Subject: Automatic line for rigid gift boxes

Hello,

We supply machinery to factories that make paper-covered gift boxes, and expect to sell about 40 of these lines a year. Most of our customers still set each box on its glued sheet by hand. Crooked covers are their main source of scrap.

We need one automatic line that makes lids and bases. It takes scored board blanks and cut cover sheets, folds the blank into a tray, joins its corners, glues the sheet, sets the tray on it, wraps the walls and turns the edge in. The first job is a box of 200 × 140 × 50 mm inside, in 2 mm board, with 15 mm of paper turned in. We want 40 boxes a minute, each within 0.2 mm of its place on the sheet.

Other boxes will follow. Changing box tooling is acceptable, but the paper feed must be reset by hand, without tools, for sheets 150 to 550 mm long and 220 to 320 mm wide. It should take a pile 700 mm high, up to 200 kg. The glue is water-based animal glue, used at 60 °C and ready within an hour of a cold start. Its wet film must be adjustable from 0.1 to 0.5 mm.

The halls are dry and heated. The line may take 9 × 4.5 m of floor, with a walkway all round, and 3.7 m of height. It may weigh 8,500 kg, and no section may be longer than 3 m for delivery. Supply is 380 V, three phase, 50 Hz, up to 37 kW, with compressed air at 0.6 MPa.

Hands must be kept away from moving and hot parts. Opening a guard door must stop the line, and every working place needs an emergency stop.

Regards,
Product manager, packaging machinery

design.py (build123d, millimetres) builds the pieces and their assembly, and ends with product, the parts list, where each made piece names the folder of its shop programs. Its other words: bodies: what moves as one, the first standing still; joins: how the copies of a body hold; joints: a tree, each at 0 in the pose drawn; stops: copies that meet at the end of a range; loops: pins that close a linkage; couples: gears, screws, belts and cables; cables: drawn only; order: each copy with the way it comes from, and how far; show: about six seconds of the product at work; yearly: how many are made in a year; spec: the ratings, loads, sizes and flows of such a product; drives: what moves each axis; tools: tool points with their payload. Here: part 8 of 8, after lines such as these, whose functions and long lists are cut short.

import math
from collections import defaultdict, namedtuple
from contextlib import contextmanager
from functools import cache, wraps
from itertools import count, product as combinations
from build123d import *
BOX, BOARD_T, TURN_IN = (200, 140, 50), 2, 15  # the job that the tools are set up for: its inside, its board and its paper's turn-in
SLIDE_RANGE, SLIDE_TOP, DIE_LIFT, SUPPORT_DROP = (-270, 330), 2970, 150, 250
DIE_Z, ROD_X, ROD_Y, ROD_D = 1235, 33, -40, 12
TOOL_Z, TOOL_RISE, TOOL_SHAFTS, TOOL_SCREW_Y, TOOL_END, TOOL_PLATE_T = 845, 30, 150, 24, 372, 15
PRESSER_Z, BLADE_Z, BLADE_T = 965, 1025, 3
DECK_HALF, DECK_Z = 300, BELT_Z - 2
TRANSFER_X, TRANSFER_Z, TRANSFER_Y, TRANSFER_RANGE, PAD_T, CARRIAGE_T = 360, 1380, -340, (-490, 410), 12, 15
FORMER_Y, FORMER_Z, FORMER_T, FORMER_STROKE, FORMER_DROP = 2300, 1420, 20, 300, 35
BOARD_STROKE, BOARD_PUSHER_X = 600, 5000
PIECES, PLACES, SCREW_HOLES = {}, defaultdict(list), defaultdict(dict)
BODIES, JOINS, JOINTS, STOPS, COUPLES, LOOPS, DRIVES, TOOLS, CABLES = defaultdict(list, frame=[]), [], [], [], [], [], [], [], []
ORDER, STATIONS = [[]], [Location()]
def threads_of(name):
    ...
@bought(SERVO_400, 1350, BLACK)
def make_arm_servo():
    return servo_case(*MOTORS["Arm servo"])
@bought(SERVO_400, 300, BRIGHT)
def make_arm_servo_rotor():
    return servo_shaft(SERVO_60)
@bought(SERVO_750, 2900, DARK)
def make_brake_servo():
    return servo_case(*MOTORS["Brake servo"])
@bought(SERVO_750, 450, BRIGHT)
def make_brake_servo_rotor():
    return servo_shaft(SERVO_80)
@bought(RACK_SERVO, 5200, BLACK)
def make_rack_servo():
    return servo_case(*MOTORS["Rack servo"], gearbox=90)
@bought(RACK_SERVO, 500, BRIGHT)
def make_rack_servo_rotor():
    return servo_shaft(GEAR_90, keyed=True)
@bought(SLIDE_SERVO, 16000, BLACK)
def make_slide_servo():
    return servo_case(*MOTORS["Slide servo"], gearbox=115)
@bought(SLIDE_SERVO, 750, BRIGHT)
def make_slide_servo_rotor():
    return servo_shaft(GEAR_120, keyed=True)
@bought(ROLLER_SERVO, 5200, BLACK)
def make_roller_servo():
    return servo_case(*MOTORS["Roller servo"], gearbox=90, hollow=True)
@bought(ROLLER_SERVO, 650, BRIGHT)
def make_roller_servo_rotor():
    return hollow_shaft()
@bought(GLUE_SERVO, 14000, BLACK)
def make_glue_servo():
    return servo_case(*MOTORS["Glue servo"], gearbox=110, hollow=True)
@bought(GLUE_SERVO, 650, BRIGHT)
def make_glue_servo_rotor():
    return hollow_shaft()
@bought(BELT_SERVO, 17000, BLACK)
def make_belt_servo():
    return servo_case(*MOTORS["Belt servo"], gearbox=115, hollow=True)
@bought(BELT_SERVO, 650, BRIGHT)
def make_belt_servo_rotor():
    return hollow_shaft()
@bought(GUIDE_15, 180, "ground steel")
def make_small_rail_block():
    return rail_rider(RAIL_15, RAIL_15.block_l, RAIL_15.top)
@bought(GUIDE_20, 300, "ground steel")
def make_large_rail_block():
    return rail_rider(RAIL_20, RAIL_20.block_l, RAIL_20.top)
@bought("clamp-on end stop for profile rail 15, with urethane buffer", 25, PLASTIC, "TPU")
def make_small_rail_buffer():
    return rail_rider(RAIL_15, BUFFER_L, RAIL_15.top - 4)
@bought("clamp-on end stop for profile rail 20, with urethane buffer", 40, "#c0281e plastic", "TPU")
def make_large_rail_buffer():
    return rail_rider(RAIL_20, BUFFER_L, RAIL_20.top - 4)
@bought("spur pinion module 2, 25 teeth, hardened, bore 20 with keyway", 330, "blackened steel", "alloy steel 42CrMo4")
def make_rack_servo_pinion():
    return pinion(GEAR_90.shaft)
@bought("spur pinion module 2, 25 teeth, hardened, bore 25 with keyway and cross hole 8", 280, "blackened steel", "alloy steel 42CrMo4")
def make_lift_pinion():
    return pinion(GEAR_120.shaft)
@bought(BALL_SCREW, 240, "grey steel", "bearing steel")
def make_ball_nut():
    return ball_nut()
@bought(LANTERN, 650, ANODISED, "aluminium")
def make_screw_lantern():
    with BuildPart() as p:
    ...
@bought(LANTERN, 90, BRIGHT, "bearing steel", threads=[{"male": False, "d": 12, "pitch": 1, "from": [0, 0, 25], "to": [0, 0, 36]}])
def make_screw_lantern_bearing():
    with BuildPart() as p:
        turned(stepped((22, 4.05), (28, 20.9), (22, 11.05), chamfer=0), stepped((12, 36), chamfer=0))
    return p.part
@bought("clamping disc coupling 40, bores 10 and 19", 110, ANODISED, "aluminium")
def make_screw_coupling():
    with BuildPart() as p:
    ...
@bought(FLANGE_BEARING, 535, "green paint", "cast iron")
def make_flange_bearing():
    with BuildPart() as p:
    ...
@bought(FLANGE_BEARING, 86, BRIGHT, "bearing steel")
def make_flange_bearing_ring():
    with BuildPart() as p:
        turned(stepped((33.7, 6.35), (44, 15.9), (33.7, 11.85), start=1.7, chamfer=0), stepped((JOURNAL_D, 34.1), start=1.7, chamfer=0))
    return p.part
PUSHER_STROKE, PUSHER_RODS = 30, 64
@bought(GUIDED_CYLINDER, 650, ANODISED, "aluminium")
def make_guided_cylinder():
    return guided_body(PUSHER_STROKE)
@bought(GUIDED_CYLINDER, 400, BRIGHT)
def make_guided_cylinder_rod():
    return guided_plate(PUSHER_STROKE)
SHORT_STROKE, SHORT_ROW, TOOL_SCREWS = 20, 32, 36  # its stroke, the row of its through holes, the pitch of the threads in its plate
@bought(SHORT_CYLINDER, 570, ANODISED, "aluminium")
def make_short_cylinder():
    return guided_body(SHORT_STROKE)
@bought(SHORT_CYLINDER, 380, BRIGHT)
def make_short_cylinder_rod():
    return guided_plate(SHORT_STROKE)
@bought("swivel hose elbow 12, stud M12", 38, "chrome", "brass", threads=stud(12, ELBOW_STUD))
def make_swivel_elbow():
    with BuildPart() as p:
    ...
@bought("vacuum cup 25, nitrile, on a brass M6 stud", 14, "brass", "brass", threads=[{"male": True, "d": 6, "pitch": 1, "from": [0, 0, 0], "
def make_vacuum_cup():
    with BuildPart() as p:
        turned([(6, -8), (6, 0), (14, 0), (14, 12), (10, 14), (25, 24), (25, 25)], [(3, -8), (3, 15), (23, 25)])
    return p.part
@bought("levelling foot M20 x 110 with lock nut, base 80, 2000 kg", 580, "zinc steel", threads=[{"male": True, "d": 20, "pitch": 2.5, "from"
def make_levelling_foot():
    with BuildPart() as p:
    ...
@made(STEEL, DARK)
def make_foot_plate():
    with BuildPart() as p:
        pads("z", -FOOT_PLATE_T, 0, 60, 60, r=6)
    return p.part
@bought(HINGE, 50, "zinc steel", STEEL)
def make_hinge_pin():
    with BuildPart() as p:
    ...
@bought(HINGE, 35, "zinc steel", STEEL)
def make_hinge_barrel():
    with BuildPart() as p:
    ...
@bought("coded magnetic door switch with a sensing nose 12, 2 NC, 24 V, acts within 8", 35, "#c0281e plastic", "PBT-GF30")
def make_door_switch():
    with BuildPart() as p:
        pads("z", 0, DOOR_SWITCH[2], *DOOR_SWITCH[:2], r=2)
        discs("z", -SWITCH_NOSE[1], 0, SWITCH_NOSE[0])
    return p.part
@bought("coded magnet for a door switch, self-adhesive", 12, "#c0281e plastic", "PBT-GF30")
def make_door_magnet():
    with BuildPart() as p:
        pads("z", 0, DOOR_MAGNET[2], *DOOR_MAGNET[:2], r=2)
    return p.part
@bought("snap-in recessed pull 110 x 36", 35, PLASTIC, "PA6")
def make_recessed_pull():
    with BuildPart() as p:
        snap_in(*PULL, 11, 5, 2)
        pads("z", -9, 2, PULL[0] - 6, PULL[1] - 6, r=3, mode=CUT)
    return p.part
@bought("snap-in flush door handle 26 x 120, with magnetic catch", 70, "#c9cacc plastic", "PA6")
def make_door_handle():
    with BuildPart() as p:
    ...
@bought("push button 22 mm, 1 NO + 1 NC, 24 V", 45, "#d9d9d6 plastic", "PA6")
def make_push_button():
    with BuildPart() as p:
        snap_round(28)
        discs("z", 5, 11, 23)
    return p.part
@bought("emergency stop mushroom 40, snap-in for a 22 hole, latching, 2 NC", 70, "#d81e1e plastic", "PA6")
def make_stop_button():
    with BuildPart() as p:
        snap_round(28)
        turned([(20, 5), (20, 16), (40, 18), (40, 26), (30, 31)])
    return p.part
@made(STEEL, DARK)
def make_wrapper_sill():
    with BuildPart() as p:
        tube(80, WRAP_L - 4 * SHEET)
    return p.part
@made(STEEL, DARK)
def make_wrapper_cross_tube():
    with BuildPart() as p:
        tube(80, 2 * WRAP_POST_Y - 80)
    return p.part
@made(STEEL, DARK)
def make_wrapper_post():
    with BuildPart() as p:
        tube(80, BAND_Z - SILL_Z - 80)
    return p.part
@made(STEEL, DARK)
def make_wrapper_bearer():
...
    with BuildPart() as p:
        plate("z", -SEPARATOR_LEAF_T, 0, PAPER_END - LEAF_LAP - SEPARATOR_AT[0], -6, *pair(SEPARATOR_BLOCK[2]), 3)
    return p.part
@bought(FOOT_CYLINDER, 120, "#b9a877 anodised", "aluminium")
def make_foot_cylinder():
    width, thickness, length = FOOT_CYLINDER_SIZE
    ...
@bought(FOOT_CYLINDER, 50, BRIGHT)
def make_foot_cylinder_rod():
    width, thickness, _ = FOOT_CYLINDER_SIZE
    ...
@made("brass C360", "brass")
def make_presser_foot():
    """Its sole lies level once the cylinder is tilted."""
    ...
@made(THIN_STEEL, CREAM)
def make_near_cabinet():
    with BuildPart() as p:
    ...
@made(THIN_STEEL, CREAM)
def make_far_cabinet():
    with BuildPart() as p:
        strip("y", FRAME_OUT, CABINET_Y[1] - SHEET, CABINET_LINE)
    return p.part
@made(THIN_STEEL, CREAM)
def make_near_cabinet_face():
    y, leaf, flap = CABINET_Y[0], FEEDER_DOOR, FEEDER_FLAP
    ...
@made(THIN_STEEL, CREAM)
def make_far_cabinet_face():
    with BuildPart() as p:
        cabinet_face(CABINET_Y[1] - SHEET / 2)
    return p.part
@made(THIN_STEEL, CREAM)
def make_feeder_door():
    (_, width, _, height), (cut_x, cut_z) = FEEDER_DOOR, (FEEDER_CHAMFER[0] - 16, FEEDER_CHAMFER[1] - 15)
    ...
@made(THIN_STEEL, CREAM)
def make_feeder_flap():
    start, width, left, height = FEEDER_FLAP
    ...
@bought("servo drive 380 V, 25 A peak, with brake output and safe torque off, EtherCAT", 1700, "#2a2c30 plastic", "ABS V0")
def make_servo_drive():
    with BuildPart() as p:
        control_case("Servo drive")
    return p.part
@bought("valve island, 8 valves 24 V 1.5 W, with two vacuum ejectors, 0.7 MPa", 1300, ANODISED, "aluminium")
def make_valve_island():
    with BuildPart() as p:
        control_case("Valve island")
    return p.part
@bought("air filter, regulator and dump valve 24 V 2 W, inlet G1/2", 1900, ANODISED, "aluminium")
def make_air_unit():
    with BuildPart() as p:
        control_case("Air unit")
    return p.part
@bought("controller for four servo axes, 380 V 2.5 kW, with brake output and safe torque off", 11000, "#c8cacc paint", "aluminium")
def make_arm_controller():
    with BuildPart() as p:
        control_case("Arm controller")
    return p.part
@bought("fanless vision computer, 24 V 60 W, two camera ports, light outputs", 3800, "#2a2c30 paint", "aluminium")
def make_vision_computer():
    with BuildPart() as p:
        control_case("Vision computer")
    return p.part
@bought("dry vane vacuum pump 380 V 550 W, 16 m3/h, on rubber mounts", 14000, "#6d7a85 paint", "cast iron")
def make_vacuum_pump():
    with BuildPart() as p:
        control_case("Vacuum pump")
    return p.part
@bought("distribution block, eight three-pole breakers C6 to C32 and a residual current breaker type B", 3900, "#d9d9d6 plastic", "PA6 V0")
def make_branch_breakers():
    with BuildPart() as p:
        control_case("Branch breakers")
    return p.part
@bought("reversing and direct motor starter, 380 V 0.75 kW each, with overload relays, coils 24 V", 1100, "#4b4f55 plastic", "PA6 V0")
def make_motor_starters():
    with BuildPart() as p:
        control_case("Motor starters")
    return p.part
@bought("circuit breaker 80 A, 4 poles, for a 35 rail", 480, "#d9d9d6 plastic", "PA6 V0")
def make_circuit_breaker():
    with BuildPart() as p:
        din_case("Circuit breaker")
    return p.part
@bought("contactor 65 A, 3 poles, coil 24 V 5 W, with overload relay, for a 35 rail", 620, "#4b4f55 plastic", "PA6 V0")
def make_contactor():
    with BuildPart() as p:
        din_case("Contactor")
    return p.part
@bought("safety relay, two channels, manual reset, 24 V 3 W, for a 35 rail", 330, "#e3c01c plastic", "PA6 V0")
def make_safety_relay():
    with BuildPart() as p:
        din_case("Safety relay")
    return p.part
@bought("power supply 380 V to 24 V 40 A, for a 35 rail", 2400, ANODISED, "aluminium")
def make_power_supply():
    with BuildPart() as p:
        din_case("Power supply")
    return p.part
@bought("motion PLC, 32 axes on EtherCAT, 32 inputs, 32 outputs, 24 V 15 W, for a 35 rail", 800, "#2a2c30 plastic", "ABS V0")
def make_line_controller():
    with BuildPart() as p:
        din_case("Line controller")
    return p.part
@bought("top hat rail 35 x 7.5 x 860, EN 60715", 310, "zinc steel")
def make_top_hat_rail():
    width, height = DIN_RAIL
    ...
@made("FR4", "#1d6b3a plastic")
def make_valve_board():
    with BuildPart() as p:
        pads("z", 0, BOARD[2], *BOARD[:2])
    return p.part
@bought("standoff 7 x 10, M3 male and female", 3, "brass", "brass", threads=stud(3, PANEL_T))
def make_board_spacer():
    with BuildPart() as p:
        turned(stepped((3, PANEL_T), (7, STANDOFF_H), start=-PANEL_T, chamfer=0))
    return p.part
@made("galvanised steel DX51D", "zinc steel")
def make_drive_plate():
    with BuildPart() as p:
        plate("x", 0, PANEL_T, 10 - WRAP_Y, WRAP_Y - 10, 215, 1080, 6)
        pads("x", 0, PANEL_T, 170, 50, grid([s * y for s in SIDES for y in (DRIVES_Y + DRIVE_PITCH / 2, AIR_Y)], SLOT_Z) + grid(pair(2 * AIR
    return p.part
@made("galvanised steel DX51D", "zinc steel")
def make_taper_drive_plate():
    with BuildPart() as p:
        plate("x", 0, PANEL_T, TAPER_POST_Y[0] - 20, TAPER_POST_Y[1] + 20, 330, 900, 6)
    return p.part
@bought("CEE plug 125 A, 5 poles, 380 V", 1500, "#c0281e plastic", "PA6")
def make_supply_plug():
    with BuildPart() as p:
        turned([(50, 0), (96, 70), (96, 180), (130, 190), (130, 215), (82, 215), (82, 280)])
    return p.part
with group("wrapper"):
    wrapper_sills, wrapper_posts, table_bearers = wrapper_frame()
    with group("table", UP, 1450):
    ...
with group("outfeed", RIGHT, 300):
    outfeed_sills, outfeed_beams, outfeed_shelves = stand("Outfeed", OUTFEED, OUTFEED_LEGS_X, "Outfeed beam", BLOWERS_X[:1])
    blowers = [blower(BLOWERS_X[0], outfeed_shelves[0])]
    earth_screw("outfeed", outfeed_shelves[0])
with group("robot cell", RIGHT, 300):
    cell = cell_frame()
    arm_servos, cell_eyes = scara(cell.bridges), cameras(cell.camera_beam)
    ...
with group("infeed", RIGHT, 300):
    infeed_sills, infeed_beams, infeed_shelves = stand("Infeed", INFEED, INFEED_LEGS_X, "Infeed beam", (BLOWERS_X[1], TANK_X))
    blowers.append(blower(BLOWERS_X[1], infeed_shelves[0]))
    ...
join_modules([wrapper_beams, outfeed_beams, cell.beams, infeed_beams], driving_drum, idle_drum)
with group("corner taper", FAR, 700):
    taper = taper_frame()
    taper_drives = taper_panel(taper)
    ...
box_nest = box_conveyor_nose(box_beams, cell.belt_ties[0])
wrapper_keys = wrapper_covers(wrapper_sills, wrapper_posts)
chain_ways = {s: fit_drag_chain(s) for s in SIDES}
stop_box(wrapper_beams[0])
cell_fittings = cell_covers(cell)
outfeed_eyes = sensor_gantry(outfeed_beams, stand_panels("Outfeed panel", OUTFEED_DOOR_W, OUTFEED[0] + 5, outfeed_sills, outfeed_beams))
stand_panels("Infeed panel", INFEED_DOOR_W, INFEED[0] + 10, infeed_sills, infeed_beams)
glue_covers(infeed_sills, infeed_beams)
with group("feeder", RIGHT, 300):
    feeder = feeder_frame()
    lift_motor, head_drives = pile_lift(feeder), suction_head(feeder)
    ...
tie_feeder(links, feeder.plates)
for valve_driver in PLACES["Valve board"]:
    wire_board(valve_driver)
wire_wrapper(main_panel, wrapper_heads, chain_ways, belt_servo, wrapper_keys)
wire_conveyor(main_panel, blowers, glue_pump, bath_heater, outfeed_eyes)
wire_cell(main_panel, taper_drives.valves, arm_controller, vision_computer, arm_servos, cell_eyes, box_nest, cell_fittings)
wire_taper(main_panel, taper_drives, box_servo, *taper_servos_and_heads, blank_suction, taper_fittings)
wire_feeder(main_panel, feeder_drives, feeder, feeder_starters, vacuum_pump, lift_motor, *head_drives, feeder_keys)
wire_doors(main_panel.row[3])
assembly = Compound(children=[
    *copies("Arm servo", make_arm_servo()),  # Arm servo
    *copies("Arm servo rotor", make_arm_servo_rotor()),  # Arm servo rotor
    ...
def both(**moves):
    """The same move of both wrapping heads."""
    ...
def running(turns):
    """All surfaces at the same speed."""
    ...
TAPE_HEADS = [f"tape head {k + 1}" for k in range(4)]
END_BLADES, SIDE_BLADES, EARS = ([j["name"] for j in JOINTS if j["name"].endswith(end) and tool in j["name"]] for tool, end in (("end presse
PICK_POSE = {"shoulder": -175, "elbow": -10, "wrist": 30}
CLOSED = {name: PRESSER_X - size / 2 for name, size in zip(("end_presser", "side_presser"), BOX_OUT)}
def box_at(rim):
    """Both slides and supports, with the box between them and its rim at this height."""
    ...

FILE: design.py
SHOW = [
    {"move": {"pile lift": 400, "pickup lift": -SHORT_STROKE, "board pusher": -BOARD_STROKE, "nest pusher": SHORT_STROKE, **PICK_POSE, **both(slide=SLIDE_RANGE[1], transfer=-340), **running(1)}, "seconds": 1.1},
    {"move": {"presser foot": FOOT_STROKE, "former": -155, "quill": -145, **both(transfer_grip=SHORT_STROKE), **running(2)}, "seconds": 0.4},
    {"move": {"pickup crank": 180, "nest pusher": 0, **dict.fromkeys(TAPE_HEADS, PUSHER_STROKE), **both(transfer=-TRANSFER_Y), **running(3)}, "seconds": 0.6},
    {"move": {"pickup crank": 360, "board pusher": 0, "quill": 0, **dict.fromkeys(TAPE_HEADS, 0), **both(slide=DECK_Z + BOARD_T - DIE_Z), **running(4)}, "seconds": 0.6},
    {"move": {"presser foot": 0, "former": -FORMER_STROKE, **dict.fromkeys(PICK_POSE, 0), **both(transfer_grip=0, **CLOSED), **running(5)}, "seconds": 0.6},
    {"move": {"pickup lift": 0, "quill": -145, **both(transfer=0), **box_at(1160), **running(6)}, "seconds": 0.5},
    {"move": {"former": 0, **dict.fromkeys(EARS, SHORT_STROKE), **running(7)}, "seconds": 0.3},
    {"move": {"quill": 0, **dict.fromkeys(EARS, 0), **running(8)}, "seconds": 0.2},
    {"move": {**box_at(BLADE_Z + TOOL_RISE - BLADE_T - 1), **running(9)}, "seconds": 0.3},
    {"move": {**both(die=100), **running(10)}, "seconds": 0.25},
    {"move": {**dict.fromkeys(SIDE_BLADES, PUSHER_STROKE), **running(11)}, "seconds": 0.15},
    {"move": {**dict.fromkeys(SIDE_BLADES, 0), **running(12)}, "seconds": 0.15},
    {"move": {**box_at(BLADE_Z - BLADE_T - 1), **running(13)}, "seconds": 0.15},
    {"move": {**dict.fromkeys(END_BLADES, PUSHER_STROKE), **running(14)}, "seconds": 0.15},
    {"move": {**dict.fromkeys(END_BLADES, 0), **running(15)}, "seconds": 0.15},
    {"move": {**both(die=0), **running(16)}, "seconds": 0.25},
    {"move": {**both(slide=0, support=0, end_presser=0, side_presser=0), "pile lift": 0, **running(18)}, "seconds": 0.7},
]

product = {
    "name": "Automatic rigid box making line",
    "yearly": 40,
    "pieces": {name: {**entry, **({"threads": entry.get("threads", []) + threads_of(name)} if "grams" in entry and threads_of(name) else {})} for name, entry in PIECES.items()},
    "bodies": dict(BODIES),
    "joins": JOINS,
    "joints": JOINTS,
    "stops": STOPS,
    "loops": LOOPS,
    "couples": COUPLES,
    "drives": DRIVES,
    "tools": TOOLS,
    "cables": CABLES,
    "order": ORDER[0],
    "show": SHOW,
    "spec": {"size": [8000, 4000, None], "grams": 7_500_000, "volts": 380, "watts": 37_000},
}
